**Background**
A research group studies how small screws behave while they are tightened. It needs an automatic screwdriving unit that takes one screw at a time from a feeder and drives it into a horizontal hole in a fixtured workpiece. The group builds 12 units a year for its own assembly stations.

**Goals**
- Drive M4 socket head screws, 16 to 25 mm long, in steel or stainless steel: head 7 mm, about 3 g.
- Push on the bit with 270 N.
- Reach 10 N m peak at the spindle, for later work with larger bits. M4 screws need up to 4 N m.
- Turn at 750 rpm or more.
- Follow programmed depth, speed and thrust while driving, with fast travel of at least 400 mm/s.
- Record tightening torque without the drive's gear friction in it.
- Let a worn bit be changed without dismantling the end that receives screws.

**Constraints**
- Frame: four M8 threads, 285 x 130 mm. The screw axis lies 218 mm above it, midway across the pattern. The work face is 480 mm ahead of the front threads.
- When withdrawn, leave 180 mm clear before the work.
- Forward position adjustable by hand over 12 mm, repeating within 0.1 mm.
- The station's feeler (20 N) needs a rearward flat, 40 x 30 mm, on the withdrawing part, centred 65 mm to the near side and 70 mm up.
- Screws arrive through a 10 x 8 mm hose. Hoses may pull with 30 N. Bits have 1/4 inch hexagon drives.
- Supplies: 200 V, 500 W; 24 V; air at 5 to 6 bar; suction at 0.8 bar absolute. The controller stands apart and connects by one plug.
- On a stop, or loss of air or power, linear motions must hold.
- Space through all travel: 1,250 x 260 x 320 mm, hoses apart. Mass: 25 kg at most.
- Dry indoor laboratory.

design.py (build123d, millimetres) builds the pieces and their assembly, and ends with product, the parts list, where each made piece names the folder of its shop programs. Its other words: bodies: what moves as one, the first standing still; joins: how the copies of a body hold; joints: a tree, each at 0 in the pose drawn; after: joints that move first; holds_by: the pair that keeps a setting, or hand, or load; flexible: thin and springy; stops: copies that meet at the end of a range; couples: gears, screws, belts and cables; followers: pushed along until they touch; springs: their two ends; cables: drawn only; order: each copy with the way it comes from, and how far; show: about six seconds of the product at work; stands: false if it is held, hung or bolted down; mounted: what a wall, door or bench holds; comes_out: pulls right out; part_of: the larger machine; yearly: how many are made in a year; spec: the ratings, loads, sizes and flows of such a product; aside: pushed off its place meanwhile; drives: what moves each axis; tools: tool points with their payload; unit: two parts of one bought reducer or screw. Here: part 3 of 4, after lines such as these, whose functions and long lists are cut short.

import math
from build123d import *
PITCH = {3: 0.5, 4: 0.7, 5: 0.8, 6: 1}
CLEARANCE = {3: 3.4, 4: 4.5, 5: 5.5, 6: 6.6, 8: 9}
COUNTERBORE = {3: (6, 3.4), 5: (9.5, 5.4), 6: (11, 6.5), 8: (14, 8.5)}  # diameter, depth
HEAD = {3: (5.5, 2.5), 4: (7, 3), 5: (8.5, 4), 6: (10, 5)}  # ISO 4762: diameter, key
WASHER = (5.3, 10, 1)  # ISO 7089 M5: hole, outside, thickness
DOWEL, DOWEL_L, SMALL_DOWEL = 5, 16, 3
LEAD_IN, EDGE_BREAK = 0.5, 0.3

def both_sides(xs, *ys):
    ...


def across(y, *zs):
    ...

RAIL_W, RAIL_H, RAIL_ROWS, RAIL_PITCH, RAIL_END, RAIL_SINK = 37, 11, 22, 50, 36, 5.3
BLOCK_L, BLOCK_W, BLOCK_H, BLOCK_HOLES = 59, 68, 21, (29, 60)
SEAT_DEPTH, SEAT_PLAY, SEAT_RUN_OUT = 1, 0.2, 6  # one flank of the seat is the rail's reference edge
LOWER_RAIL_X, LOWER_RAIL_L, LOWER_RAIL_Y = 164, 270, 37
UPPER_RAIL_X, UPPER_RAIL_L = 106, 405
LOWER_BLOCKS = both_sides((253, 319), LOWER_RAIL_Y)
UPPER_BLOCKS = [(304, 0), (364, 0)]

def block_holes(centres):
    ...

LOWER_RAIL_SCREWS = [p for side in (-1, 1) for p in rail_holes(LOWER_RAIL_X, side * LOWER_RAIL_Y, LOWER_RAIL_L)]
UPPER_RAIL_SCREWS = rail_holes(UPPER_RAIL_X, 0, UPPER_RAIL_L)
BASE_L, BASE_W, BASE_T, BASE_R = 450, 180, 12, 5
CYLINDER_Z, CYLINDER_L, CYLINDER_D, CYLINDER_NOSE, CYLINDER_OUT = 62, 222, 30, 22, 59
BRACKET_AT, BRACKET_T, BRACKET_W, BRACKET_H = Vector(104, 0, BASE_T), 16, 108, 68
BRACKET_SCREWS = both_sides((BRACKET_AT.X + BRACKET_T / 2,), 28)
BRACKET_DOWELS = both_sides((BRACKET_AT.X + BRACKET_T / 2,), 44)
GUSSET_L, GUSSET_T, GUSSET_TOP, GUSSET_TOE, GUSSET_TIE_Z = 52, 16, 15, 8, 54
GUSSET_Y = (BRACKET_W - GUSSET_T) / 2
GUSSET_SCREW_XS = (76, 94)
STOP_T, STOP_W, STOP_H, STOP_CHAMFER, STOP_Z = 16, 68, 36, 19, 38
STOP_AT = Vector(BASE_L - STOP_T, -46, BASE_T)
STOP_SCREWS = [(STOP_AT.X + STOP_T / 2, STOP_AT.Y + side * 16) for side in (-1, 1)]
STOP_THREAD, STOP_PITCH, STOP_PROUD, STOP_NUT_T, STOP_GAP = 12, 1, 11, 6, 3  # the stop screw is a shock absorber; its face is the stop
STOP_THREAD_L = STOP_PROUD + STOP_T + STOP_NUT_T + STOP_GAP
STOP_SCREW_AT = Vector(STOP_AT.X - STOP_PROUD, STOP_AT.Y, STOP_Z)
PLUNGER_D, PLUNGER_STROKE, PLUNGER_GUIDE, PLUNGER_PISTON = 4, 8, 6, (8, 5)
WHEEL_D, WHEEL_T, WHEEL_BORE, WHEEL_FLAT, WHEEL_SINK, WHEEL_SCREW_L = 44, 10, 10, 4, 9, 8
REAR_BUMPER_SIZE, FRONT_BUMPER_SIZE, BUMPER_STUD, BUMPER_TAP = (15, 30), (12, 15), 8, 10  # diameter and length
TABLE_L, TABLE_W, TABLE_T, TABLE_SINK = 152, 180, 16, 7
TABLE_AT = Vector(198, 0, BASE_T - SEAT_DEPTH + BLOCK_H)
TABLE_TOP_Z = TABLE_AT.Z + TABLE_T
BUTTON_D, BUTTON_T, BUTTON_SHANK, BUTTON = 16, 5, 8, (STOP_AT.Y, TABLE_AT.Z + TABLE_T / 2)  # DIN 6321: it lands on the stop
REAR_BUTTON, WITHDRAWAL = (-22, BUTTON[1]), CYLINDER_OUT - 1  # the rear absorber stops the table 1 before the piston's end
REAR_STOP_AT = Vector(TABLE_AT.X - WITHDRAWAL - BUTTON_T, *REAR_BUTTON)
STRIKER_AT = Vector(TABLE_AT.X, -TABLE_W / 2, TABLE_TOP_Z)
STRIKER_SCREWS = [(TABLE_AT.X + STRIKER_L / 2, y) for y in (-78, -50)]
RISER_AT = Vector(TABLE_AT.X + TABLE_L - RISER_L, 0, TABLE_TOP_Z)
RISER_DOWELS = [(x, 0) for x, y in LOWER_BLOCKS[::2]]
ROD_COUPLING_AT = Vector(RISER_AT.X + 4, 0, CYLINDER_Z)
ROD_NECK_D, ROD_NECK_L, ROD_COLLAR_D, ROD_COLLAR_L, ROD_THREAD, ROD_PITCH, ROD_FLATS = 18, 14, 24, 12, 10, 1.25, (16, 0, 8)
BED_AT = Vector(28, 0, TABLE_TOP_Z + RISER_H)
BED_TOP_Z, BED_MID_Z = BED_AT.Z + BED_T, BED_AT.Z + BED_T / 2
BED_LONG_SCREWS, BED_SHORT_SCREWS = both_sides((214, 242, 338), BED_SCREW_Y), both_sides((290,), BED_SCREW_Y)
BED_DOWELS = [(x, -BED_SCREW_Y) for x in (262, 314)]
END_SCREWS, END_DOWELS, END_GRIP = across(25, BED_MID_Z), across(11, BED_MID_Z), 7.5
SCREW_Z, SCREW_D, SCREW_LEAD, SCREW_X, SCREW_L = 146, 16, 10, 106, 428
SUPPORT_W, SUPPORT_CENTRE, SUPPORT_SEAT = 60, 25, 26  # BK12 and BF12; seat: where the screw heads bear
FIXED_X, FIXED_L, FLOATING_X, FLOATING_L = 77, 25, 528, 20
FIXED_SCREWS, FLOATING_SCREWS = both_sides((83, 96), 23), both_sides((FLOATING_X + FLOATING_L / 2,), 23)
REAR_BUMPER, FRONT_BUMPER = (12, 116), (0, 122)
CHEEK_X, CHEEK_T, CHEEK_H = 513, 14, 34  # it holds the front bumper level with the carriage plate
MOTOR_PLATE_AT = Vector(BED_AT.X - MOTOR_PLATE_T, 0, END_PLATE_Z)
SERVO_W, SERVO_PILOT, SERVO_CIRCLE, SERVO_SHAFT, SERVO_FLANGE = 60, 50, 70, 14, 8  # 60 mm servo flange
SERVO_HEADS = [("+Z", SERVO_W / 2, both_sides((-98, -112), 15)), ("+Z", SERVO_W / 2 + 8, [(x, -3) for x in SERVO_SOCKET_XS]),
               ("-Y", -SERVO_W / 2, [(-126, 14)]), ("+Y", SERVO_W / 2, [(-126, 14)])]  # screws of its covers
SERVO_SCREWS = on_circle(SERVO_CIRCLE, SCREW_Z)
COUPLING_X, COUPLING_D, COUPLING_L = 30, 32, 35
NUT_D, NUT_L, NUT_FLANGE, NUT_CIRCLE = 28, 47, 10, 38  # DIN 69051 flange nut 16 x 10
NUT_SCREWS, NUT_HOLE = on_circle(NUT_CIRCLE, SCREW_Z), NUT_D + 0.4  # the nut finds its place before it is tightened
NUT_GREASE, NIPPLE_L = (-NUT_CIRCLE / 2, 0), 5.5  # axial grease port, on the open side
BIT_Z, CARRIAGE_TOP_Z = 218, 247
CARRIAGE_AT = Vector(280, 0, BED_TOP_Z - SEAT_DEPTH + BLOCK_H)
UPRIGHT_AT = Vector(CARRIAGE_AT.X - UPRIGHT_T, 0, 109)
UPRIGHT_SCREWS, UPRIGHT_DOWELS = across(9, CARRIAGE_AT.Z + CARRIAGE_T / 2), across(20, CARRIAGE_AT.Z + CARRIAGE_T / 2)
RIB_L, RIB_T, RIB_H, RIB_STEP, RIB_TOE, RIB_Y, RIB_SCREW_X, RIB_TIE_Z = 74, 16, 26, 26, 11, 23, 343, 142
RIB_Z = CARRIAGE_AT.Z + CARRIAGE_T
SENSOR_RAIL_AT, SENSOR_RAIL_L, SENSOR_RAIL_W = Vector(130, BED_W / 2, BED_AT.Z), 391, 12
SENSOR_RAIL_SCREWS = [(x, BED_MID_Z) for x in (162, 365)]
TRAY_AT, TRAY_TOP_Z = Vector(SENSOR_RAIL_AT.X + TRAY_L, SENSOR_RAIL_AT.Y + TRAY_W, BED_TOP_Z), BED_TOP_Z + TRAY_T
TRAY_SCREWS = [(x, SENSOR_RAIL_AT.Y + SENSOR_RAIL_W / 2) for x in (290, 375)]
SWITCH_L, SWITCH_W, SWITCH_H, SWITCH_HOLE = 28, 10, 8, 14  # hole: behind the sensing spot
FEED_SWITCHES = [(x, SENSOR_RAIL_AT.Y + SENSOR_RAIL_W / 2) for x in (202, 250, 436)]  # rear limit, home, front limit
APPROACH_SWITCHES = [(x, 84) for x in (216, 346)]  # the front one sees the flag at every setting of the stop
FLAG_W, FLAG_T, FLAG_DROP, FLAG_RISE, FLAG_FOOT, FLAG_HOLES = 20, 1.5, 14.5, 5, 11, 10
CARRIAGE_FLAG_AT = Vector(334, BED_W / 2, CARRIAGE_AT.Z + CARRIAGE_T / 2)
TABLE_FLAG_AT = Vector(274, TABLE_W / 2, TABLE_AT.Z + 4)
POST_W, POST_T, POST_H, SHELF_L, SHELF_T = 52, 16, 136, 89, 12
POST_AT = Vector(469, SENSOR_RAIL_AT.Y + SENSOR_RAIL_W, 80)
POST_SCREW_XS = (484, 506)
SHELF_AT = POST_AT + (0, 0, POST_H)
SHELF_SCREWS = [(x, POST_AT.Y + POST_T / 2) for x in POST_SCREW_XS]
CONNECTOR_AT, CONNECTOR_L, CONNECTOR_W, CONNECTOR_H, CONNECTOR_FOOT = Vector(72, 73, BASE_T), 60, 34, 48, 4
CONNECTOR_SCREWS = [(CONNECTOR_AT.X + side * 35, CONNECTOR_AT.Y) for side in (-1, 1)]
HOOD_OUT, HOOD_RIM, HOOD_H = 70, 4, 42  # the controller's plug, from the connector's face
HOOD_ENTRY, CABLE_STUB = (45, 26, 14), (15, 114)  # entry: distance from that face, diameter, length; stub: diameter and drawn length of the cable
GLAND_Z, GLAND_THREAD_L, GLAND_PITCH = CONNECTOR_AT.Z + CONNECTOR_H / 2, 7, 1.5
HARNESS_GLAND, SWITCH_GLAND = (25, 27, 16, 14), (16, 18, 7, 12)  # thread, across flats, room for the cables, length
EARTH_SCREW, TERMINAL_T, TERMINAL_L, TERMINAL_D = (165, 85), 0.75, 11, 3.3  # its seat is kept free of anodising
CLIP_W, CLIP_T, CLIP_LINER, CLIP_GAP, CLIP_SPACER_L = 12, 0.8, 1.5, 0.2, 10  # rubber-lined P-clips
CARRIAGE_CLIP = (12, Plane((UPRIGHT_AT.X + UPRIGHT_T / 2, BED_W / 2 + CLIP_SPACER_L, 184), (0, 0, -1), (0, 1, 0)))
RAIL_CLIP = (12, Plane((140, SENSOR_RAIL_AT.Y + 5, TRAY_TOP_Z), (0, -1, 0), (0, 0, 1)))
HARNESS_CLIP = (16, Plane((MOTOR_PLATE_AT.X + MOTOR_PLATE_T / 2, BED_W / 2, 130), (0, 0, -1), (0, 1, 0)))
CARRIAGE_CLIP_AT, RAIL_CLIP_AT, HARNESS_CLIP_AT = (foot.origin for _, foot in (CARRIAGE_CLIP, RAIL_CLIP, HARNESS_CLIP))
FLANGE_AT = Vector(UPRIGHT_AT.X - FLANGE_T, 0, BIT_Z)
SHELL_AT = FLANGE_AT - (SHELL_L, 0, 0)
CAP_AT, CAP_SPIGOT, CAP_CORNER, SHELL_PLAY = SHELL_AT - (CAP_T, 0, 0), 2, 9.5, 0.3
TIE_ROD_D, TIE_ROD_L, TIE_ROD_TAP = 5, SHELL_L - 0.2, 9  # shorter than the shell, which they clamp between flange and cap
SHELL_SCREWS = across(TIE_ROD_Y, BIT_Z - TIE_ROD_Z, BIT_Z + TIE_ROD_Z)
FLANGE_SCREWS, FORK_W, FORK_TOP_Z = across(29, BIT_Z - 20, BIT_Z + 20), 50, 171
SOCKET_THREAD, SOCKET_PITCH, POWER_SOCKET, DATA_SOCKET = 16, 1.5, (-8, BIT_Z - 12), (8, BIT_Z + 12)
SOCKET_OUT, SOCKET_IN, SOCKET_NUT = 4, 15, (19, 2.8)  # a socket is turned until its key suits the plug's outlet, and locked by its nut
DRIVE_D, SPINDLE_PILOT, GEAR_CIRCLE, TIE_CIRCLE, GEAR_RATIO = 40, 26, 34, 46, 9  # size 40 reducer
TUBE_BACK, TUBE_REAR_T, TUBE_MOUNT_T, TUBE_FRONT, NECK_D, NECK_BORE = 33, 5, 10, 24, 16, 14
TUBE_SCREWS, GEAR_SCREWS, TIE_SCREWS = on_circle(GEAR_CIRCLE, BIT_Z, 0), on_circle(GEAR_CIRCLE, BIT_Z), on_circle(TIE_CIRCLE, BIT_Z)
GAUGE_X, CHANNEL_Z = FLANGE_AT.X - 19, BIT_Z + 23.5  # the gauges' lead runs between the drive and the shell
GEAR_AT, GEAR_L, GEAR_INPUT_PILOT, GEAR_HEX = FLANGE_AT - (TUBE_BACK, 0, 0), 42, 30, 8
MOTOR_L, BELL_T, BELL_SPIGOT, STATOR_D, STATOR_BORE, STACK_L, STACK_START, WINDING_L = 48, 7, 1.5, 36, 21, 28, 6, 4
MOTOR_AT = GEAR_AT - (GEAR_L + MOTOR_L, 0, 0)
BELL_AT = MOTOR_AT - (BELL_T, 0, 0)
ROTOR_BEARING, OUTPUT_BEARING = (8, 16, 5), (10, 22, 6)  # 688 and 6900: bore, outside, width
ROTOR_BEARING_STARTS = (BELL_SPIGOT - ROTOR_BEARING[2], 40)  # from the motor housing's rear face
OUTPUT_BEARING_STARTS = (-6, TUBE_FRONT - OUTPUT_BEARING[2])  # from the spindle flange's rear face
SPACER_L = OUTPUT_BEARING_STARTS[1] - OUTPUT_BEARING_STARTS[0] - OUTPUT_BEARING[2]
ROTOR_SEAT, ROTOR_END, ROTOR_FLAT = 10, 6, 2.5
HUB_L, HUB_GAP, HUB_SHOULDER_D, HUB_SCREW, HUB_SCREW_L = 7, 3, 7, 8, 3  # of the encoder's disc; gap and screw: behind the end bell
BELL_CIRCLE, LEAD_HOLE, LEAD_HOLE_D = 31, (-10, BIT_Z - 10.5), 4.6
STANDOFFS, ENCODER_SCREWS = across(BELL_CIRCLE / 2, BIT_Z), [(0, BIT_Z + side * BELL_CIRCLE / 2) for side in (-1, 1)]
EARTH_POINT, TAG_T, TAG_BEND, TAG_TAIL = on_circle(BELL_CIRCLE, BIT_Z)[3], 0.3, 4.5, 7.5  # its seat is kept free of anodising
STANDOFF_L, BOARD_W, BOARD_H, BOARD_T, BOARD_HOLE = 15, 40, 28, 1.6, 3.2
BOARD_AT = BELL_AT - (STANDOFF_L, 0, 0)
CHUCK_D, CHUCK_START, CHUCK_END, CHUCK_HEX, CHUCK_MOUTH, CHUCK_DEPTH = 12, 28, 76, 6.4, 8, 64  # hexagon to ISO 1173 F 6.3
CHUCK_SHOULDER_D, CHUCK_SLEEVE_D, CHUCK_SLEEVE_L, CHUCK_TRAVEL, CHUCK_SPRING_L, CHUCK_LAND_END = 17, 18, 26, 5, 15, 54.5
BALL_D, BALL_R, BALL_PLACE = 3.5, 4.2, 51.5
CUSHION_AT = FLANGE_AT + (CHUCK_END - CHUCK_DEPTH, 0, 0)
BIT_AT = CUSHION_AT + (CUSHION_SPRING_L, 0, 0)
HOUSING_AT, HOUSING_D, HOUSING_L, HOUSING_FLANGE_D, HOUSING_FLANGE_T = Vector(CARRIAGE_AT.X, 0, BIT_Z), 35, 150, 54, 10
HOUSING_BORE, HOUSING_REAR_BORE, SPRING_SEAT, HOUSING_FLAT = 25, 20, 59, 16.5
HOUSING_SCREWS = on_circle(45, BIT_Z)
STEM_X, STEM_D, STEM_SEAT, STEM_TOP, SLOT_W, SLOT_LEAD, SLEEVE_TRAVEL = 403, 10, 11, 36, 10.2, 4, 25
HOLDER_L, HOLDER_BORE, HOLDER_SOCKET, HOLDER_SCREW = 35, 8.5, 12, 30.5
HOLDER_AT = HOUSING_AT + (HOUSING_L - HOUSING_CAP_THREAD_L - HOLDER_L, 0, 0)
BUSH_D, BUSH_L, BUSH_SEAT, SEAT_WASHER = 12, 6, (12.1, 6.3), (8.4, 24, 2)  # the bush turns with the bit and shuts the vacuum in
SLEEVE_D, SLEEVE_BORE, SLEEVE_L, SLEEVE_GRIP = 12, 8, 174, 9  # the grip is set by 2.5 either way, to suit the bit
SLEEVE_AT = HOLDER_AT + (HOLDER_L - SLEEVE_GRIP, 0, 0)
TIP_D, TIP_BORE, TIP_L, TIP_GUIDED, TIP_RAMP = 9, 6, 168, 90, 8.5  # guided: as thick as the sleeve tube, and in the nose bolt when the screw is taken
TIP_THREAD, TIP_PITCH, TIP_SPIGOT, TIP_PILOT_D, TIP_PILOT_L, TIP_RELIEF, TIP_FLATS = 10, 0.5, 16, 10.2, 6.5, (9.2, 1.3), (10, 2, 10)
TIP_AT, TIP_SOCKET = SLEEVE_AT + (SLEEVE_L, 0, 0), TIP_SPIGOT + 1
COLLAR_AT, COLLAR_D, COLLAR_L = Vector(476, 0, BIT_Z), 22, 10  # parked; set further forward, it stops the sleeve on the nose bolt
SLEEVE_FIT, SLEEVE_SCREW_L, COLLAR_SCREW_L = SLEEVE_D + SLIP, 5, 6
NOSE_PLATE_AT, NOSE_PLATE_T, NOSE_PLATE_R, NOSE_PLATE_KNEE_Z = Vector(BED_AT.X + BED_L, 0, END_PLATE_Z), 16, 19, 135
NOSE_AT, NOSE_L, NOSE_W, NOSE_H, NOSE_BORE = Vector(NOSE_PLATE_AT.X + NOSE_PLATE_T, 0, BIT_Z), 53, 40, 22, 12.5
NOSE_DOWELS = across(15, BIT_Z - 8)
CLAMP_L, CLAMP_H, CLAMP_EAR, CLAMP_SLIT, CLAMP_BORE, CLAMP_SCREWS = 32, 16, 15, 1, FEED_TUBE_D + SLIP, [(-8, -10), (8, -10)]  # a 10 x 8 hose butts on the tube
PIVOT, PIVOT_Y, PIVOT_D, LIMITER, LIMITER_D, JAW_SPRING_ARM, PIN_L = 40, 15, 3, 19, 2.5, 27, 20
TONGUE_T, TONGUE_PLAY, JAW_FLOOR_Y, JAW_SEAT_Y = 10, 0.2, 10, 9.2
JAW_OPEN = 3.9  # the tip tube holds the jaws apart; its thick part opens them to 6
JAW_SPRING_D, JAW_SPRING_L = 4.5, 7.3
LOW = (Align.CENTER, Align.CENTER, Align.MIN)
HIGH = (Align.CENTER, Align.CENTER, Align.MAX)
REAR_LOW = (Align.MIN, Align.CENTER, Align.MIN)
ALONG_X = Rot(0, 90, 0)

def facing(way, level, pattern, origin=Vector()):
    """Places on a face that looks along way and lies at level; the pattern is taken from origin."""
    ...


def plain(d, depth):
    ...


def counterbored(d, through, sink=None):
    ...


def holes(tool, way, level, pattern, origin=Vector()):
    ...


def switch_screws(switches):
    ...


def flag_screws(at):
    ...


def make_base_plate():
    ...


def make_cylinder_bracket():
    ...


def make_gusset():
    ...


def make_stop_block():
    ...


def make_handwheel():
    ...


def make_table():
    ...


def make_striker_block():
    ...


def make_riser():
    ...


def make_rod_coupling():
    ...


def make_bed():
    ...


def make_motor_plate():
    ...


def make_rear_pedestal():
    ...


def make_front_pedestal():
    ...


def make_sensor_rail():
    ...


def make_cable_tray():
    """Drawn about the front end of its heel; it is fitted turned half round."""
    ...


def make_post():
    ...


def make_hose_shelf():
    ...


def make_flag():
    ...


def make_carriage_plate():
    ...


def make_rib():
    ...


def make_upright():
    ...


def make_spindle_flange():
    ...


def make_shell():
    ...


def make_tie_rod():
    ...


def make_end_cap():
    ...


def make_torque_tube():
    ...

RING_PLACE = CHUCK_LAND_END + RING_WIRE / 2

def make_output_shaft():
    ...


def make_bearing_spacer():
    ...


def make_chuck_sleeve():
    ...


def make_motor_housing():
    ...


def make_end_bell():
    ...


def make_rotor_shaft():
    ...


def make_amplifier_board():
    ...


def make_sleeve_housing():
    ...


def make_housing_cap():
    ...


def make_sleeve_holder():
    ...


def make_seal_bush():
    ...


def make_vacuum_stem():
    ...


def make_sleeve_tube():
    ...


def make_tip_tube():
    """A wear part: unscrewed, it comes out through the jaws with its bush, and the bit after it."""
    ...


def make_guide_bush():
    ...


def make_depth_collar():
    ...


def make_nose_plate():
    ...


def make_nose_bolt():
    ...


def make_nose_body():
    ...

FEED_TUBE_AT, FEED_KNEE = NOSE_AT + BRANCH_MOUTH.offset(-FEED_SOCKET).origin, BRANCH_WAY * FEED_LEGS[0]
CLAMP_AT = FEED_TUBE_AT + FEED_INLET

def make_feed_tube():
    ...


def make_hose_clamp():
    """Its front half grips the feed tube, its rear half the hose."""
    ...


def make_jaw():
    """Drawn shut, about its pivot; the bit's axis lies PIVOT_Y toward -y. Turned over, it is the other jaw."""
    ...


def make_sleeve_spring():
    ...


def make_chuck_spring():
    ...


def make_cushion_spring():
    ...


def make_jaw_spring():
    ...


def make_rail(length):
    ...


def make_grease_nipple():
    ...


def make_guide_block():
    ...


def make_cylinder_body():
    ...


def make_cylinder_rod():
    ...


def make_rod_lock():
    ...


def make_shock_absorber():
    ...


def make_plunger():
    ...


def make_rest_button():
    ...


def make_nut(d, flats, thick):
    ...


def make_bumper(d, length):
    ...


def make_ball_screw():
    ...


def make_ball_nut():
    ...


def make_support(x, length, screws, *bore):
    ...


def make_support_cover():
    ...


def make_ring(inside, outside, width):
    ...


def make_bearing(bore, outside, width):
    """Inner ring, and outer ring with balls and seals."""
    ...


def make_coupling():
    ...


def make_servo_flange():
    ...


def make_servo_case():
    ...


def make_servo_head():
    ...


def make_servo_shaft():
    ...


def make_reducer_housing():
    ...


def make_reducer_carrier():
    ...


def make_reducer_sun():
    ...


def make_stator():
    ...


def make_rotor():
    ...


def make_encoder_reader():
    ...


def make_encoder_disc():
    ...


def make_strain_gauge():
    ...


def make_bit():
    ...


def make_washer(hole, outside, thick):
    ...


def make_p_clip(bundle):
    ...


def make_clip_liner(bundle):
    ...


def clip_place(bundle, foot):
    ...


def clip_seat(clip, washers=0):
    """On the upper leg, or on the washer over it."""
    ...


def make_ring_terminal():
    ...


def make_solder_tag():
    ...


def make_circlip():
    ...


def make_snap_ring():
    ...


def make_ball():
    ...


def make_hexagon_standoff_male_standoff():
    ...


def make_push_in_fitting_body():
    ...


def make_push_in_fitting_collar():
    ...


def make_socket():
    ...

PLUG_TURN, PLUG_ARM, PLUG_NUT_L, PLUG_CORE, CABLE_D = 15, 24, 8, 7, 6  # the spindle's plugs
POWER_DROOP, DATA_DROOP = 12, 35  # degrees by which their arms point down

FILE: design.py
def make_plug_insert():
    """Coupling nut and contacts."""
    with BuildPart() as insert:
        Cylinder(7.5, PLUG_NUT_L, align=LOW)
        chamfer(insert.edges().filter_by(GeomType.CIRCLE), LEAD_IN)
        Cylinder(6, 8.5, align=HIGH)
        Cylinder(PLUG_CORE / 2, PLUG_TURN + PLUG_CORE / 2, align=LOW)
    return insert.part


def make_plug():
    with BuildPart() as plug:
        with Locations((0, 0, PLUG_TURN)):
            Box(12, 12, 11)
            fillet(plug.edges(), 2)
            Cylinder(5.5, PLUG_TURN - PLUG_NUT_L, align=HIGH)
        with Locations(Pos(0, 0, PLUG_TURN) * Rot(-90, 0, 0)):
            Cone(5, 4, PLUG_ARM, align=LOW)
            Cylinder(CABLE_D / 2 + 0.05, PLUG_ARM, align=LOW, mode=Mode.SUBTRACT)
        Cylinder(PLUG_CORE / 2, PLUG_TURN + PLUG_CORE / 2, align=LOW, mode=Mode.SUBTRACT)
    return plug.part


def make_base_connector():
    """Angled housing; the controller's plug comes from the far side."""
    mouth, middle = Plane.XZ.offset(-CONNECTOR_W / 2), GLAND_Z - CONNECTOR_AT.Z
    with BuildPart() as connector:
        Box(CONNECTOR_L + 20, CONNECTOR_W, CONNECTOR_FOOT, align=LOW)
        Box(CONNECTOR_L, CONNECTOR_W, CONNECTOR_H, align=LOW)
        fillet(connector.edges().filter_by(Axis.Z).filter_by(lambda e: e.length > CONNECTOR_FOOT + 1 or abs(e.center().X) > CONNECTOR_L / 2 + 1), 2)
        with BuildSketch(mouth) as opening, Locations((0, middle)):
            Rectangle(40, 38)
            chamfer(opening.vertices().group_by(Axis.Y)[-1], 3)  # the key
        extrude(amount=12, mode=Mode.SUBTRACT)
        with BuildSketch(mouth.offset(12)), Locations((-9, middle), (9, middle)):  # power module and screened module
            Rectangle(14.6, 34)
        extrude(amount=-4)
        with BuildSketch(mouth.offset(8)):
            with Locations((-9, middle)), GridLocations(6, 7, 2, 4):
                Circle(1.25)
            with Locations((9, middle)), GridLocations(3, 5, 4, 5):
                Circle(0.5)
        extrude(amount=-6)
        for way, side, (d, *_) in (("-X", -1, HARNESS_GLAND), ("+X", 1, SWITCH_GLAND)):
            holes(plain(d, GLAND_THREAD_L + 1), way, side * CONNECTOR_L / 2, [(0, middle)])
        holes(plain(CLEARANCE[4], CONNECTOR_FOOT), "+Z", CONNECTOR_FOOT, CONNECTOR_SCREWS, CONNECTOR_AT)
    return connector.part


def make_connector_lever():
    """Drawn shut, behind the rim of the plug."""
    with BuildPart() as lever:
        with BuildSketch(Plane.YZ), Locations((CONNECTOR_W / 2, CONNECTOR_H)):
            Polygon((-20, 0), (-14, 0), (-14, 2), (4, 2), (4, -2), (6, -2), (6, 4), (-20, 4), align=None)
        extrude(amount=18, both=True)
    return lever.part


def make_controller_plug():
    """Drawn about the base connector's origin; its cable leaves toward the rear."""
    face, middle = Plane.XZ.offset(-CONNECTOR_W / 2), GLAND_Z - CONNECTOR_AT.Z
    out, d, length = HOOD_ENTRY
    with BuildPart() as plug:
        with BuildSketch(face) as tongue, Locations((0, middle)):
            Rectangle(39.6, 37.6)
            chamfer(tongue.vertices().group_by(Axis.Y)[-1], 3)  # the key
        extrude(amount=7.8)
        with BuildSketch(face.offset(7.8)):  # sockets for the connector's pins
            with Locations((-9, middle)), GridLocations(6, 7, 2, 4):
                Circle(1.35)
            with Locations((9, middle)), GridLocations(3, 5, 4, 5):
                Circle(0.6)
        extrude(amount=-7, mode=Mode.SUBTRACT)
        with BuildSketch(face), Locations((0, middle)):  # the lever holds this rim
            Rectangle(CONNECTOR_L, CONNECTOR_H)
        extrude(amount=-HOOD_RIM)
        with Locations((0, CONNECTOR_W / 2 + HOOD_RIM, middle)):
            Box(CONNECTOR_L, HOOD_OUT - HOOD_RIM, HOOD_H, align=(Align.CENTER, Align.MIN, Align.CENTER))
        chamfer(plug.faces().sort_by(Axis.Y)[-1].edges(), 3)
        with Locations(Pos(-CONNECTOR_L / 2, CONNECTOR_W / 2 + out, middle) * Rot(0, -90, 0)):
            Cylinder(d / 2, length, align=LOW)
            Cylinder(CABLE_STUB[0] / 2, length, align=LOW, mode=Mode.SUBTRACT)
    return plug.part


def make_gland(d, flats, room, length):
    with BuildPart() as gland:
        Cylinder(flats / 2 - 0.5, length, align=LOW)
        fillet(gland.faces().sort_by(Axis.Z)[-1].edges(), 3)
        with BuildSketch(Plane.XY, Plane.XY.offset(5)):  # body and cap nut
            RegularPolygon(flats / 2, 6, major_radius=False)
        extrude(amount=3.5)
        Cylinder(d / 2, GLAND_THREAD_L, align=HIGH)
        holes(plain(room, length + GLAND_THREAD_L), "+Z", length, [(0, 0)])  # its seal has a hole for each cable
    return gland.part


def make_switch():
    with BuildPart() as switch:
        with Locations((SWITCH_W / 2 - SWITCH_L, 0, 0)):
            Box(SWITCH_L, SWITCH_W, SWITCH_H, align=REAR_LOW)
        holes(counterbored(3, SWITCH_H), "+Z", SWITCH_H, switch_screws([(0, 0)]))
    return switch.part


def make_screw(d, length):
    head, key = HEAD[d]
    with BuildPart() as screw:
        Cylinder(head / 2, d, align=LOW)
        Cylinder(d / 2, length, align=HIGH)
        ends = screw.edges().filter_by(GeomType.CIRCLE).sort_by(Axis.Z)
        chamfer([ends[0], ends[-1]], d / 10)
        with BuildSketch(Plane.XY.offset(d)):
            RegularPolygon(key / 2, 6, major_radius=False)
        extrude(amount=-0.55 * d, mode=Mode.SUBTRACT)
    return screw.part


def make_set_screw(d, length):
    with BuildPart() as screw:
        Cylinder(d / 2, length, align=HIGH)
        chamfer(screw.faces().sort_by(Axis.Z)[0].edges(), 0.5)
        with BuildSketch():
            RegularPolygon(d / 4, 6, major_radius=False)
        extrude(amount=-0.6 * min(length, 5), mode=Mode.SUBTRACT)
    return screw.part


def make_pin(d, length):
    with BuildPart() as pin:
        Cylinder(d / 2, length, align=LOW)
        chamfer(pin.edges().filter_by(GeomType.CIRCLE), d / 10)
    return pin.part


PLUG_X, BUSH_AT = CAP_AT.X - SOCKET_OUT, HOLDER_AT + (BUSH_SEAT[1] - BUSH_L, 0, 0)
EARTH_SEAT = Plane((BELL_AT.X, *EARTH_POINT), x_dir=(0, 1, 1), z_dir=(-1, 0, 0))
JAW_PIVOTS = [NOSE_AT + (PIVOT, side * PIVOT_Y, 0) for side in (-1, 1)]
JAW_SPRING_SEATS = [NOSE_AT + (PIVOT - JAW_SPRING_ARM, side * JAW_SEAT_Y, 0) for side in (-1, 1)]
SCREW_SIZES = {"M3x6": (3, 6), "M3x8": (3, 8), "M3x10": (3, 10), "M3x12": (3, 12), "M3x16": (3, 16), "M3x60": (3, 60), "M4x12": (4, 12), "M4x16": (4, 16), "M4x20": (4, 20),
               "M5x12": (5, 12), "M5x16": (5, 16), "M5x20": (5, 20), "M5x25": (5, 25), "M5x35": (5, 35), "M6x16": (6, 16), "M6x20": (6, 20), "M6x55": (6, 55), "M6x60": (6, 60)}

if __name__ == "__main__":
    screw = {name: make_screw(*size) for name, size in SCREW_SIZES.items()}
    dowel, small_dowel, pivot_pin, centring_pin = make_pin(DOWEL, DOWEL_L), make_pin(SMALL_DOWEL, 12), make_pin(PIVOT_D, PIN_L), make_pin(LIMITER_D, PIN_L)
    gusset, rib, flag, jaw, jaw_spring = make_gusset(), make_rib(), make_flag(), make_jaw(), make_jaw_spring()
    lower_rail, block, switch, circlip = make_rail(LOWER_RAIL_L), make_guide_block(), make_switch(), make_circlip()
    absorber, plunger, stop_nut, rest_button = make_shock_absorber(), make_plunger(), make_nut(STOP_THREAD, 18, STOP_NUT_T), make_rest_button()
    socket, socket_nut, plug, plug_insert = make_socket(), make_nut(SOCKET_THREAD, *SOCKET_NUT), make_plug(), make_plug_insert()
    standoff, gauge, tie_rod, thrust_collar = make_hexagon_standoff_male_standoff(), make_strain_gauge(), make_tie_rod(), make_ring(12, 16, 7)
    cable_clip, cable_liner, clip_washer, servo_head = make_p_clip(RAIL_CLIP[0]), make_clip_liner(RAIL_CLIP[0]), make_washer(*WASHER), make_servo_head()
    fixed_inner, fixed_outer = make_bearing(12, 28, 8)
    floating_inner, floating_outer = make_bearing(10, 26, 8)
    rotor_inner, rotor_outer = make_bearing(*ROTOR_BEARING)
    output_inner, output_outer = make_bearing(*OUTPUT_BEARING)
    seat_z, rail_seat_z, screw_end = BASE_T - SEAT_DEPTH, BED_TOP_Z - SEAT_DEPTH, SCREW_X + SCREW_L
    cylinder_at, servo_at = Vector(BRACKET_AT.X, 0, CYLINDER_Z), Vector(MOTOR_PLATE_AT.X, 0, SCREW_Z)
    support_seat_z = SCREW_Z - SUPPORT_CENTRE + SUPPORT_SEAT
    sink3, sink5, sink6 = (COUNTERBORE[d][1] for d in (3, 5, 6))
    stem_at = Vector(STEM_X, 0, BIT_Z)

    assembly = Compound(children=[
        make_base_plate(),  # Base plate-1
        Pos(BRACKET_AT) * make_cylinder_bracket(),  # Cylinder bracket-1
        *[Pos(BRACKET_AT + (0, side * GUSSET_Y, 0)) * gusset for side in (-1, 1)],  # Gusset
        Pos(STOP_AT) * make_stop_block(),  # Stop block-1
        *[p * dowel for p in facing("+Z", BASE_T - DOWEL_L / 2, BRACKET_DOWELS)],  # Bracket dowel
        *[p * screw["M6x20"] for p in facing("-Z", sink6, BRACKET_SCREWS + STOP_SCREWS + both_sides(GUSSET_SCREW_XS, GUSSET_Y))],  # Base screw
        *[p * screw["M6x20"] for p in facing("+X", BRACKET_AT.X + END_GRIP, across(GUSSET_Y, GUSSET_TIE_Z))],  # Gusset screw
        *[Pos(LOWER_RAIL_X, side * LOWER_RAIL_Y, seat_z) * lower_rail for side in (-1, 1)],  # Approach rail
        *[p * screw["M4x16"] for p in facing("+Z", seat_z + RAIL_H - RAIL_SINK, LOWER_RAIL_SCREWS)],  # Approach rail screw
        *[Pos(x, y, seat_z) * Rot(0, 0, 180 if y > 0 else 0) * block for x, y in LOWER_BLOCKS],  # Approach block
        Pos(cylinder_at) * make_cylinder_body(),  # Air cylinder-1
        Pos(cylinder_at + (CYLINDER_OUT, 0, 0)) * make_cylinder_rod(),  # Piston rod-1
        Pos(cylinder_at + (BRACKET_T, 0, 0)) * make_rod_lock(),  # Rod lock-1
        Pos(ROD_COUPLING_AT - (5, 0, 0)) * ALONG_X * make_nut(ROD_THREAD, 16, 5),  # Rod nut-1
        Pos(ROD_COUPLING_AT) * make_rod_coupling(),  # Rod coupling-1
        Pos(STOP_SCREW_AT) * absorber,  # Shock absorber-1
        Pos(STOP_SCREW_AT) * plunger,  # Plunger-1
        Pos(BASE_L, STOP_AT.Y, STOP_Z) * ALONG_X * stop_nut,  # Stop lock nut-1
        Pos(REAR_STOP_AT) * Rot(0, 0, 180) * absorber,  # Shock absorber-2
        Pos(REAR_STOP_AT) * Rot(0, 0, 180) * plunger,  # Plunger-2
        Pos(BRACKET_AT.X + BRACKET_T, *REAR_BUTTON) * ALONG_X * stop_nut,  # Stop lock nut-2
        Pos(STOP_SCREW_AT + (STOP_THREAD_L, 0, 0)) * make_handwheel(),  # Handwheel-1
        Pos(STOP_SCREW_AT + (STOP_THREAD_L + WHEEL_T / 2, 0, WHEEL_FLAT + WHEEL_SCREW_L)) * make_set_screw(4, WHEEL_SCREW_L),  # Set screw-1
        Pos(CONNECTOR_AT) * make_base_connector(),  # Base connector-1
        Pos(CONNECTOR_AT) * make_connector_lever(),  # Connector lever-1
        Pos(CONNECTOR_AT) * make_controller_plug(),  # Controller plug-1
        Pos(CONNECTOR_AT.X - CONNECTOR_L / 2, CONNECTOR_AT.Y + CONNECTOR_W / 2 + HOOD_ENTRY[0], GLAND_Z) * Rot(0, -90, 0) * make_pin(*CABLE_STUB),  # Controller cable-1
        *[p * screw["M4x12"] for p in facing("+Z", BASE_T + CONNECTOR_FOOT, CONNECTOR_SCREWS)],  # Connector screw
        Pos(CONNECTOR_AT.X - CONNECTOR_L / 2, CONNECTOR_AT.Y, GLAND_Z) * Rot(0, -90, 0) * Rot(0, 0, 30) * make_gland(*HARNESS_GLAND),  # Harness gland-1
        Pos(CONNECTOR_AT.X + CONNECTOR_L / 2, CONNECTOR_AT.Y, GLAND_Z) * ALONG_X * make_gland(*SWITCH_GLAND),  # Switch gland-1
        Pos(*EARTH_SCREW, BASE_T) * Rot(0, 0, 180) * make_ring_terminal(),  # Earth terminal-1
        Pos(*EARTH_SCREW, BASE_T + TERMINAL_T) * screw["M4x12"],  # Earth screw-1
        *[Pos(x, y, BASE_T) * switch for x, y in APPROACH_SWITCHES],  # Approach switch
        *[p * screw["M3x10"] for p in facing("+Z", BASE_T + SWITCH_H - sink3, switch_screws(APPROACH_SWITCHES))],  # Approach switch screw

        Pos(TABLE_AT) * make_table(),  # Table-1
        Pos(TABLE_AT.X + TABLE_L, *BUTTON) * rest_button,  # Rest button-1
        Pos(TABLE_AT.X, *REAR_BUTTON) * Rot(0, 0, 180) * rest_button,  # Rest button-2
        *[p * screw["M5x16"] for p in facing("+Z", TABLE_TOP_Z - TABLE_SINK, block_holes(LOWER_BLOCKS))],  # Table screw
        Pos(STRIKER_AT) * make_striker_block(),  # Striker block-1
        *[p * screw["M6x20"] for p in facing("-Z", TABLE_TOP_Z - END_GRIP, STRIKER_SCREWS)],  # Striker screw
        Pos(TABLE_FLAG_AT + (0, FLAG_T, 0)) * Rot(0, 0, 180) * flag,  # Flag-1
        *[p * screw["M3x8"] for p in facing("+Y", TABLE_FLAG_AT.Y + FLAG_T, flag_screws(TABLE_FLAG_AT))],  # Table flag screw
        Pos(RISER_AT) * make_riser(),  # Riser-1
        *[p * dowel for p in facing("+Z", TABLE_TOP_Z - DOWEL_L / 2, RISER_DOWELS)],  # Riser dowel
        Pos(BED_AT) * make_bed(),  # Bed-1
        *[p * dowel for p in facing("+Z", BED_AT.Z - DOWEL_L / 2, BED_DOWELS)],  # Bed dowel
        *[p * screw["M6x55"] for p in facing("+Z", BED_TOP_Z - sink6, BED_LONG_SCREWS)],  # Long bed screw
        *[p * screw["M6x16"] for p in facing("+Z", BED_TOP_Z - sink6, BED_SHORT_SCREWS)],  # Short bed screw
        Pos(UPPER_RAIL_X, 0, rail_seat_z) * make_rail(UPPER_RAIL_L),  # Feed rail-1
        *[p * screw["M4x16"] for p in facing("+Z", rail_seat_z + RAIL_H - RAIL_SINK, UPPER_RAIL_SCREWS)],  # Feed rail screw
        *[Pos(x, y, rail_seat_z) * block for x, y in UPPER_BLOCKS],  # Feed block
        Pos(FIXED_X, 0, BED_TOP_Z) * make_rear_pedestal(),  # Rear pedestal-1
        Pos(CHEEK_X, 0, BED_TOP_Z) * make_front_pedestal(),  # Front pedestal-1
        Pos(FIXED_X + FIXED_L, *REAR_BUMPER) * ALONG_X * make_bumper(*REAR_BUMPER_SIZE),  # Rear bumper-1
        Pos(CHEEK_X, *FRONT_BUMPER) * Rot(0, -90, 0) * make_bumper(*FRONT_BUMPER_SIZE),  # Front bumper-1
        Pos(FIXED_X, 0, SCREW_Z) * make_support(FIXED_X, FIXED_L, FIXED_SCREWS, (28, 22), (22, FIXED_L)),  # Fixed support-1
        Pos(FIXED_X, 0, SCREW_Z) * make_support_cover(),  # Fixed support cover-1
        *[Pos(SCREW_X - back, 0, SCREW_Z) * ALONG_X * fixed_outer for back in (23, 15)],  # Fixed bearing outer ring
        *[Pos(SCREW_X - back, 0, SCREW_Z) * ALONG_X * fixed_inner for back in (23, 15)],  # Fixed bearing inner ring
        *[Pos(SCREW_X - back, 0, SCREW_Z) * ALONG_X * thrust_collar for back in (30, 7)],  # Fixed bearing collar
        Pos(SCREW_X - 38, 0, SCREW_Z) * ALONG_X * make_nut(12, 19, 8),  # Bearing lock nut-1
        Pos(FLOATING_X, 0, SCREW_Z) * make_support(FLOATING_X, FLOATING_L, FLOATING_SCREWS, (26, FLOATING_L)),  # Floating support-1
        Pos(screw_end, 0, SCREW_Z) * ALONG_X * floating_outer,  # Floating bearing outer ring-1
        Pos(screw_end, 0, SCREW_Z) * ALONG_X * floating_inner,  # Floating bearing inner ring-1
        Pos(screw_end + 8, 0, SCREW_Z) * ALONG_X * circlip,  # Circlip-1
        *[p * screw["M6x60"] for p in facing("+Z", support_seat_z, FIXED_SCREWS + FLOATING_SCREWS)],  # Support screw
        Pos(SCREW_X, 0, SCREW_Z) * make_ball_screw(),  # Ball screw-1
        Pos(UPRIGHT_AT.X, 0, SCREW_Z) * make_ball_nut(),  # Ball nut-1
        *[p * screw["M5x20"] for p in facing("-X", UPRIGHT_AT.X - NUT_FLANGE, NUT_SCREWS)],  # Nut screw
        Pos(UPRIGHT_AT.X - NUT_FLANGE, NUT_GREASE[0], SCREW_Z) * Rot(0, -90, 0) * make_grease_nipple(),  # Grease nipple-1
        Pos(COUPLING_X, 0, SCREW_Z) * make_coupling(),  # Coupling-1
        Pos(MOTOR_PLATE_AT) * make_motor_plate(),  # Motor plate-1

        *[p * dowel for x in (BED_AT.X, NOSE_PLATE_AT.X) for p in facing("+X", x - DOWEL_L / 2, END_DOWELS)],  # End dowel
        *[p * screw["M6x20"] for p in facing("-X", BED_AT.X - END_GRIP, END_SCREWS) + facing("+X", NOSE_PLATE_AT.X + END_GRIP, END_SCREWS)],  # End screw
        Pos(servo_at) * make_servo_flange(),  # Feed motor flange-1
        Pos(servo_at) * make_servo_case(),  # Feed motor-1
        Pos(servo_at) * make_servo_shaft(),  # Feed motor shaft-1
        *[Pos(servo_at) * p * servo_head for face in SERVO_HEADS for p in facing(*face)],  # Feed motor cover screw
        *[p * screw["M5x20"] for p in facing("-X", servo_at.X - SERVO_FLANGE, SERVO_SCREWS)],  # Motor screw
        Pos(SENSOR_RAIL_AT) * make_sensor_rail(),  # Sensor rail-1
        *[p * screw["M5x25"] for p in facing("+Y", POST_AT.Y, SENSOR_RAIL_SCREWS)],  # Sensor rail screw
        Pos(TRAY_AT) * Rot(0, 0, 180) * make_cable_tray(),  # Cable tray-1
        *[p * screw["M4x12"] for p in facing("+Z", TRAY_TOP_Z, TRAY_SCREWS)],  # Tray screw
        *[Pos(x, y, TRAY_TOP_Z) * switch for x, y in FEED_SWITCHES],  # Feed switch
        *[p * screw["M3x12"] for p in facing("+Z", TRAY_TOP_Z + SWITCH_H - sink3, switch_screws(FEED_SWITCHES))],  # Feed switch screw
        Pos(POST_AT) * make_post(),  # Post-1
        *[p * screw["M5x35"] for p in facing("+Y", POST_AT.Y + POST_T - sink5, [(x, BED_MID_Z) for x in POST_SCREW_XS])],  # Post screw
        Pos(SHELF_AT) * make_hose_shelf(),  # Hose shelf-1
        *[p * screw["M5x16"] for p in facing("+Z", SHELF_AT.Z + SHELF_T - sink5, SHELF_SCREWS)],  # Shelf screw
        *[clip_place(*clip) * cable_clip for clip in (RAIL_CLIP, CARRIAGE_CLIP)],  # Cable clip
        *[clip_place(*clip) * cable_liner for clip in (RAIL_CLIP, CARRIAGE_CLIP)],  # Cable clip liner
        clip_place(*HARNESS_CLIP) * make_p_clip(HARNESS_CLIP[0]),  # Harness clip-1
        clip_place(*HARNESS_CLIP) * make_clip_liner(HARNESS_CLIP[0]),  # Harness clip liner-1
        *[clip_seat(clip) * clip_washer for clip in (RAIL_CLIP, CARRIAGE_CLIP, HARNESS_CLIP)],  # Clip washer
        clip_seat(RAIL_CLIP, 1) * screw["M5x16"],  # Rail clip screw-1
        CARRIAGE_CLIP[1].offset(-CLIP_SPACER_L).location * make_washer(*WASHER[:2], CLIP_SPACER_L),  # Clip spacer-1
        clip_seat(CARRIAGE_CLIP, 1) * screw["M5x25"],  # Carriage clip screw-1
        clip_seat(HARNESS_CLIP, 1) * screw["M5x12"],  # Harness screw-1

        Pos(CARRIAGE_AT) * make_carriage_plate(),  # Carriage plate-1
        *[p * screw["M5x12"] for p in facing("+Z", RIB_Z - sink5, block_holes(UPPER_BLOCKS))],  # Carriage screw
        *[Pos(CARRIAGE_AT.X, side * RIB_Y, RIB_Z) * rib for side in (-1, 1)],  # Rib
        *[p * screw["M5x16"] for p in facing("+Z", RIB_Z + RIB_TOE - sink5, both_sides((RIB_SCREW_X,), RIB_Y))],  # Rib screw
        Pos(UPRIGHT_AT) * make_upright(),  # Upright-1
        *[p * dowel for p in facing("+X", CARRIAGE_AT.X - DOWEL_L / 2, UPRIGHT_DOWELS)],  # Upright dowel
        *[p * screw["M5x16"] for p in facing("-X", UPRIGHT_AT.X + sink5, UPRIGHT_SCREWS + across(RIB_Y, RIB_TIE_Z))],  # Upright screw
        Pos(CARRIAGE_FLAG_AT) * flag,  # Flag-2
        *[p * screw["M3x8"] for p in facing("+Y", CARRIAGE_FLAG_AT.Y + FLAG_T, flag_screws(CARRIAGE_FLAG_AT))],  # Carriage flag screw

        Pos(FLANGE_AT) * make_spindle_flange(),  # Spindle flange-1
        *[p * screw["M5x20"] for p in facing("+X", CARRIAGE_AT.X, FLANGE_SCREWS)],  # Flange screw
        Pos(FLANGE_AT) * make_torque_tube(),  # Torque tube-1
        *[p * screw["M3x12"] for p in facing("+X", UPRIGHT_AT.X - sink3, TUBE_SCREWS)],  # Torque tube screw
        *[Pos(GAUGE_X, 0, BIT_Z) * Rot(turn, 0, 0) * gauge for turn in (0, 180)],  # Strain gauge
        Pos(GEAR_AT) * make_reducer_housing(),  # Reducer housing-1
        Pos(GEAR_AT) * make_reducer_carrier(),  # Reducer carrier-1
        Pos(GEAR_AT) * make_reducer_sun(),  # Reducer sun-1
        *[p * screw["M3x10"] for p in facing("+X", GEAR_AT.X + TUBE_REAR_T, GEAR_SCREWS)],  # Reducer screw
        Pos(MOTOR_AT) * make_motor_housing(),  # Motor housing-1
        Pos(MOTOR_AT + (STACK_START, 0, 0)) * make_stator(),  # Spindle stator-1
        Pos(MOTOR_AT + (STACK_START, 0, 0)) * make_rotor(),  # Spindle rotor-1
        Pos(MOTOR_AT) * make_rotor_shaft(),  # Rotor shaft-1
        *[Pos(MOTOR_AT + (x, 0, 0)) * ALONG_X * rotor_outer for x in ROTOR_BEARING_STARTS],  # Rotor bearing outer ring
        *[Pos(MOTOR_AT + (x, 0, 0)) * ALONG_X * rotor_inner for x in ROTOR_BEARING_STARTS],  # Rotor bearing inner ring
        Pos(BELL_AT) * make_end_bell(),  # End bell-1
        Pos(BELL_AT.X, *LEAD_HOLE) * ALONG_X * make_ring(3, 4.5, BELL_T + BELL_SPIGOT),  # Lead sleeve-1
        *[p * screw["M3x60"] for p in facing("-X", BELL_AT.X, TIE_SCREWS)],  # Tie screw
        Pos(BELL_AT) * make_encoder_reader(),  # Encoder reader-1
        Pos(BELL_AT) * make_encoder_disc(),  # Encoder disc-1
        Pos(BELL_AT + (-HUB_SCREW, 0, ROTOR_FLAT + HUB_SCREW_L)) * make_set_screw(3, HUB_SCREW_L),  # Hub screw-1
        *[p * screw["M3x8"] for p in facing("-X", BELL_AT.X - 2, ENCODER_SCREWS)],  # Encoder screw
        EARTH_SEAT.location * make_solder_tag(),  # Earth tag-1
        EARTH_SEAT.offset(TAG_T).location * screw["M3x6"],  # Tag screw-1
        *[p * standoff for p in facing("-X", BELL_AT.X, STANDOFFS)],  # Standoff
        Plane(origin=BOARD_AT, x_dir=(0, -1, 0), z_dir=(-1, 0, 0)).location * make_amplifier_board(),  # Amplifier board-1
        *[p * screw["M3x6"] for p in facing("-X", BOARD_AT.X - BOARD_T, STANDOFFS)],  # Board screw
        Pos(SHELL_AT) * make_shell(),  # Shell-1
        *[Pos(FLANGE_AT.X - TIE_ROD_L, y, z) * tie_rod for y, z in SHELL_SCREWS],  # Tie rod
        *[p * screw["M3x12"] for p in facing("+X", UPRIGHT_AT.X - sink3, SHELL_SCREWS)],  # Shell screw
        Pos(CAP_AT) * make_end_cap(),  # End cap-1
        *[p * screw["M3x16"] for p in facing("-X", CAP_AT.X + sink3, SHELL_SCREWS)],  # Cap screw
        Pos(CAP_AT.X, *POWER_SOCKET) * Rot(0, -90, 0) * socket,  # Power socket-1
        Pos(CAP_AT.X, *DATA_SOCKET) * Rot(0, -90, 0) * socket,  # Data socket-1
        *[p * socket_nut for p in facing("-X", CAP_AT.X, [POWER_SOCKET, DATA_SOCKET])],  # Socket nut
        Pos(PLUG_X, *POWER_SOCKET) * Rot(0, -90, 0) * plug_insert,  # Power plug insert-1
        Pos(PLUG_X, *DATA_SOCKET) * Rot(0, -90, 0) * plug_insert,  # Data plug insert-1
        Pos(PLUG_X, *POWER_SOCKET) * Rot(-POWER_DROOP, 0, 0) * Rot(0, -90, 0) * plug,  # Power plug-1
        Pos(PLUG_X, *DATA_SOCKET) * Rot(-DATA_DROOP, 0, 0) * Rot(0, -90, 0) * plug,  # Data plug-1
        Pos(FLANGE_AT) * make_output_shaft(),  # Output shaft-1
        *[Pos(FLANGE_AT + (x, 0, 0)) * ALONG_X * output_outer for x in OUTPUT_BEARING_STARTS],  # Output bearing outer ring
        *[Pos(FLANGE_AT + (x, 0, 0)) * ALONG_X * output_inner for x in OUTPUT_BEARING_STARTS],  # Output bearing inner ring
        Pos(FLANGE_AT + (OUTPUT_BEARING_STARTS[1] - SPACER_L, 0, 0)) * make_bearing_spacer(),  # Bearing spacer-1
        Pos(FLANGE_AT + (OUTPUT_BEARING_STARTS[0] - 1, 0, 0)) * ALONG_X * circlip,  # Circlip-2
        Pos(FLANGE_AT + (CHUCK_START, 0, 0)) * ALONG_X * make_chuck_spring(),  # Chuck spring-1
        Pos(FLANGE_AT + (CHUCK_START + CHUCK_TRAVEL, 0, 0)) * make_chuck_sleeve(),  # Chuck sleeve-1
        Pos(FLANGE_AT + (RING_PLACE, 0, 0)) * ALONG_X * make_snap_ring(),  # Snap ring-1
        Pos(FLANGE_AT + (BALL_PLACE, 0, BALL_R)) * make_ball(),  # Chuck ball-1
        Pos(CUSHION_AT) * ALONG_X * make_cushion_spring(),  # Cushion spring-1
        Pos(BIT_AT) * make_bit(),  # Bit-1

        Pos(HOUSING_AT) * make_sleeve_housing(),  # Sleeve housing-1
        *[p * screw["M4x20"] for p in facing("+X", HOUSING_AT.X + HOUSING_FLANGE_T, HOUSING_SCREWS)],  # Housing screw
        Pos(HOUSING_AT + (HOUSING_L, 0, 0)) * make_housing_cap(),  # Housing cap-1
        Pos(HOUSING_AT + (SPRING_SEAT, 0, 0)) * ALONG_X * make_sleeve_spring(),  # Sleeve spring-1
        Pos(HOLDER_AT - (SEAT_WASHER[2], 0, 0)) * ALONG_X * make_washer(*SEAT_WASHER),  # Spring seat-1
        Pos(BUSH_AT) * make_seal_bush(),  # Seal bush-1
        Pos(HOLDER_AT) * make_sleeve_holder(),  # Sleeve holder-1
        Pos(stem_at + (0, 0, STEM_SEAT)) * Rot(0, -90, 0) * make_vacuum_stem(),  # Vacuum stem-1
        Pos(stem_at + (0, 0, STEM_TOP)) * make_push_in_fitting_body(),  # Vacuum fitting-1
        Pos(stem_at + (0, 0, STEM_TOP)) * make_push_in_fitting_collar(),  # Vacuum fitting collar-1
        Pos(SLEEVE_AT) * make_sleeve_tube(),  # Sleeve tube-1
        Pos(TIP_AT) * make_tip_tube(),  # Tip tube-1
        Pos(TIP_AT - (TIP_SPIGOT, 0, 0)) * make_guide_bush(),  # Guide bush-1
        Pos(COLLAR_AT) * make_depth_collar(),  # Depth collar-1
        Pos(HOLDER_AT + (HOLDER_SCREW, 0, SLEEVE_D / 2 + SLEEVE_SCREW_L)) * make_set_screw(4, SLEEVE_SCREW_L),  # Sleeve screw-1
        Pos(COLLAR_AT + (COLLAR_L / 2, 0, SLEEVE_D / 2 + COLLAR_SCREW_L)) * make_set_screw(4, COLLAR_SCREW_L),  # Collar screw-1

        Pos(NOSE_PLATE_AT) * make_nose_plate(),  # Nose plate-1
        Pos(NOSE_PLATE_AT.X, 0, BIT_Z) * make_nose_bolt(),  # Nose bolt-1
        Pos(NOSE_AT) * make_nose_body(),  # Nose body-1
        *[p * small_dowel for p in facing("+X", NOSE_AT.X - 6, NOSE_DOWELS)],  # Nose dowel
        Pos(FEED_TUBE_AT) * make_feed_tube(),  # Feed tube-1
        Pos(CLAMP_AT) * make_hose_clamp(),  # Hose clamp-1
        *[Pos(CLAMP_AT) * p * screw["M4x16"] for p in facing("+Z", CLAMP_H / 2, CLAMP_SCREWS)],  # Clamp screw
        *[Pos(at) * Rot(turn, 0, 0) * Rot(0, 0, JAW_OPEN) * jaw for at, turn in zip(JAW_PIVOTS, (180, 0))],  # Jaw
        *[Pos(at) * Rot(turn, 0, 0) * jaw_spring for at, turn in zip(JAW_SPRING_SEATS, (90, -90))],  # Jaw spring
        *[Pos(at - (0, 0, PIN_L / 2)) * pivot_pin for at in JAW_PIVOTS],  # Pivot pin
        *[Pos(at - (LIMITER, 0, PIN_L / 2)) * centring_pin for at in JAW_PIVOTS],  # Centring pin
    ])


def copies(name, last, first=1):
    return [f"{name}-{k}" for k in range(first, last + 1)]


def thread(male, d, pitch, start, end):
    return {"male": male, "d": d, "pitch": pitch, "from": list(start), "to": list(end)}


def thread_x(male, d, pitch, start, end, y=0, z=0):
    return thread(male, d, pitch, (start, y, z), (end, y, z))


def made(name, material, finish, *threads):
    return {name: {"folder": name.lower().replace(" ", "_"), "material": material, "finish": finish, **({"threads": list(threads)} if threads else {})}}


def bought(name, what, material, finish, grams, *threads):
    return {name: {"bought": what, "material": material, "finish": finish, "grams": grams, **({"threads": list(threads)} if threads else {})}}


def standard(what, *names, finish="blackened steel"):
    return {name: {"bought": what, "finish": finish} for name in names}


def put(what, way=None, travel=None):
    step = {"put": [what] if isinstance(what, str) else what}
    return {**step, "from": way, "travel": travel} if way else step


def fasten(name, last, way, travel=40, first=1):
    return put(copies(name, last, first), way, travel)


def rail_screws(name, pattern, covered, shifts):
    """First the screws that lie open, then the others with the blocks pushed aside."""
    under = {f"{name} rail screw-{k}": covered[0] < x < covered[1] for k, (x, _) in enumerate(pattern, 1)}
    aside = {f"{name} block-{k}": [shift, 0, 0] for k, shift in shifts.items()}
    return [put([s for s in under if not under[s]], UP, 40), {**put([s for s in under if under[s]], UP, 40), "aside": aside}]


ALU, ALLOY, FREE, STAINLESS, BRONZE = "aluminium 6061-T6", "alloy steel 42CrMo4", "free-cutting steel 11SMnPb30", "stainless steel 304", "phosphor bronze"
SATIN, BRIGHT = "#a9abad anodised aluminium", "aluminium"
UP, DOWN, FRONT, BACK, FAR, NEAR = [0, 0, 1], [0, 0, -1], [1, 0, 0], [-1, 0, 0], [0, 1, 0], [0, -1, 0]
APPROACH_GUIDE = "wide profile rail and carriage 21, flanged, side grease nipple, rail 37 wide, 270 long, 7 kN"
FEED_GUIDE = "wide profile rail and carriage 21, flanged, side grease nipple, rail 37 wide, 405 long, 7 kN"
CYLINDER = "round air cylinder 25 x 150, rod 16 longer, plain rear cap, ports opposite, 295 N at 6 bar"
ABSORBER = "hydraulic shock absorber M12 x 1, stroke 8, 6 J, with fixed stop face"
BALL_SCREW = "ball screw and nut 16 x 10, thread 428 long, axial grease port, 10.8 kN"
FIXED_UNIT = "ball screw support unit BK12 with two angular contact bearings 7001"
FLOATING_UNIT = "ball screw support unit BF12 with ball bearing 6000"
SERVO = "AC servo motor 60 mm, 200 V, 200 W, 0.64 N m, 3000 rpm, 17 bit encoder, 24 V brake 1.3 N m"
REDUCER = "planetary reducer 40, 9:1, two stages, 16 N m, hexagon output"
FRAMELESS = "frameless brushless motor 36 x 28, 200 V, 1.3 A, 4.5 A peak, 0.35 N m, 1.2 N m peak, 8000 rpm"
ENCODER = "absolute optical encoder kit 20 mm, 5 V, 17 bit serial, set-screw hub"
FITTING = "push-in pneumatic fitting M5, 6 mm tube, straight, 10 bar"
SWITCH = "inductive proximity switch 10 x 8 x 28, 24 V, range 2.5 mm"
POWER_PLUG = "moulded cable plug M12 S, 3 pins and earth, angled, screened, 630 V, 12 A"
DATA_PLUG = "moulded cable plug M12 A, 12 pins, angled, screened, 30 V, 1.5 A"
CLIP = "P-clip {} mm, band 12 wide, rubber-lined steel, M5"
CONNECTOR = "modular heavy-duty connector, surface housing with locking lever, power module 8 pins and earth, 400 V, 16 A, screened module 20 pins, 32 V, 4 A"
CONTROLLER_PLUG = "modular heavy-duty plug to suit the base connector, hood 70 high, side entry, wired to a screened hybrid cable 15 mm, 9 power cores and 20 signal cores"
BLOCK_THREADS = [thread(False, 5, PITCH[5], (x, y, BLOCK_H), (x, y, BLOCK_H - 8)) for x, y in block_holes([(0, 0)])]
STUD = thread(True, 5, PITCH[5], (0, 0, 0), (0, 0, -BUMPER_STUD))
SOCKET_THREADS = [thread(True, SOCKET_THREAD, SOCKET_PITCH, (0, 0, SOCKET_OUT), (0, 0, -SOCKET_IN)), thread(False, 12, 1, (0, 0, SOCKET_OUT), (0, 0, -5))]
PLUG_THREAD = thread(True, 12, 1, (0, 0, 0), (0, 0, -8.5))
FLOATING_PARTS = ["Floating support-1", "Floating bearing outer ring-1", "Floating bearing inner ring-1"]
TURN_IN, TURN_OUT = 360 * STOP_GAP / STOP_PITCH, 360 * (STOP_THREAD_L + PLUNGER_STROKE) / STOP_PITCH
FEED_FORCE = 2 * math.pi * 0.9 / (SCREW_LEAD / 1000)  # N for each N m of the motor
SPINDLE_GAIN = GEAR_RATIO * 0.93
TIP_X = TIP_AT.X + TIP_L


def bearing(name, k):
    return [f"{name} bearing inner ring-{k}", f"{name} bearing outer ring-{k}"]


def jaw_spring_end(side):
    return JAW_SPRING_SEATS[side > 0] + (0, side * JAW_SPRING_L, 0)


def cable(d, finish, *stops):
    return {"d": d, "finish": finish, "through": [[body, list(at), way] for body, at, way in stops]}


SOCKET_TAIL_X, BOARD_FACE_X = CAP_AT.X + SOCKET_IN + 3, BOARD_AT.X - BOARD_T
FEED_LOOP_X, APPROACH_LOOP_X = 383, -75  # how far the rolling loops reach: long enough for both ends of travel
LEAD_D, TRAY_LANE_Y = 2.5, 48.6  # the switches' leads lie between the switches and the rolling cables


def clip_eye(clip, dy, dz):
    return (clip_place(*clip) * Pos(0, 0, clip[0] / 2 + CLIP_LINER + CLIP_T)).position + (0, dy, dz)


def through_gland(side, gland, dy, dz):
    face, y, z, way = CONNECTOR_AT.X + side * CONNECTOR_L / 2, CONNECTOR_AT.Y + dy, GLAND_Z + dz, [-side, 0, 0]
    return [("base", (face + side * (gland[3] + 2), y, z), way), ("base", (face - side * (GLAND_THREAD_L + 1), y, z), way)]


def approach_loop(dy, dz):
    """From the clip on the motor plate, in a rolling loop of radius 9 d, to the base connector."""
    eye, y, z = clip_eye(HARNESS_CLIP, dy, dz), CONNECTOR_AT.Y + dy, GLAND_Z - dz
    return [("slide", eye + (CLIP_W, 0, 0), BACK), ("slide", eye - (CLIP_W, 0, 0), BACK), ("slide", (APPROACH_LOOP_X - dz, (eye.Y + y) / 2, (eye.Z + z) / 2), DOWN),
            *through_gland(-1, HARNESS_GLAND, dy, -dz)]


def through_rail_clip(dy, dz):
    return [("slide", clip_eye(RAIL_CLIP, dy, dz) + (side * CLIP_W * 2 / 3, 0, 0), BACK) for side in (1, -1)]


def spindle_cable(finish, socket, droop, lane):
    """Behind the shell to the clip on the upright, and in a rolling loop of radius 8 d down into the tray."""
    elbow, arm = Vector(PLUG_X - PLUG_TURN, *socket), Vector(0, 1, 0).rotate(Axis.X, -droop)
    upper, y, floor = clip_eye(CARRIAGE_CLIP, lane, 0), clip_eye(RAIL_CLIP, lane + CABLE_D / 2, 0).Y, TRAY_TOP_Z + CABLE_D / 2
    r = (upper.Z - floor) / 2
    return cable(CABLE_D, finish, ("carriage", elbow + arm * PLUG_CORE / 2, list(arm)), ("carriage", elbow + arm * PLUG_ARM, list(arm)),
                 ("carriage", elbow + arm * (PLUG_ARM + 23) + (25, 0, 0), FRONT), ("carriage", upper, FRONT), ("carriage", (FEED_LOOP_X - r, upper.Y, upper.Z), FRONT),
                 ("carriage", (FEED_LOOP_X, (upper.Y + y) / 2, floor + r), DOWN), ("carriage", (FEED_LOOP_X - r, y, floor), BACK),
                 ("slide", (RAIL_CLIP_AT.X + 40, y, floor), BACK), *through_rail_clip(lane, 0), *approach_loop(lane, -CABLE_D / 2))


def servo_cable(finish, socket_x, lane):
    """Forward along the motor and back into the clip, so that it never bends at the motor."""
    x, top, eye = MOTOR_PLATE_AT.X + socket_x, SCREW_Z + SERVO_W / 2 + 4, clip_eye(HARNESS_CLIP, lane, CABLE_D / 2)
    turn, r = eye.X + CLIP_W, 3.3 * CABLE_D
    return cable(CABLE_D, finish, ("slide", (x, 16, top), FAR), ("slide", (x + 30, eye.Y, top + 2), FRONT), ("slide", (turn, eye.Y, eye.Z + 2 * r), FRONT),
                 ("slide", (turn + r, eye.Y, eye.Z + r), DOWN), *approach_loop(lane, CABLE_D / 2))


def feed_switch_cable(k):
    (x, y), z = FEED_SWITCHES[k], TRAY_TOP_Z + (2.5 - k) * LEAD_D
    tail, in_rail_clip, in_harness = x + SWITCH_W / 2 - SWITCH_L, ((1.3, 4.5), (-1.3, 4.5), (0, -4.5))[k], ((6.6, 0), (-6.6, 0), (0, -6.6))[k]
    lane = [("slide", (tail - 18, TRAY_LANE_Y, z), BACK), ("slide", (RAIL_CLIP_AT.X + 35, TRAY_LANE_Y, z), BACK)] if k else []
    return cable(LEAD_D, "black rubber", ("slide", (tail, y, TRAY_TOP_Z + SWITCH_H / 2), BACK), *lane, *through_rail_clip(*in_rail_clip), *approach_loop(*in_harness))
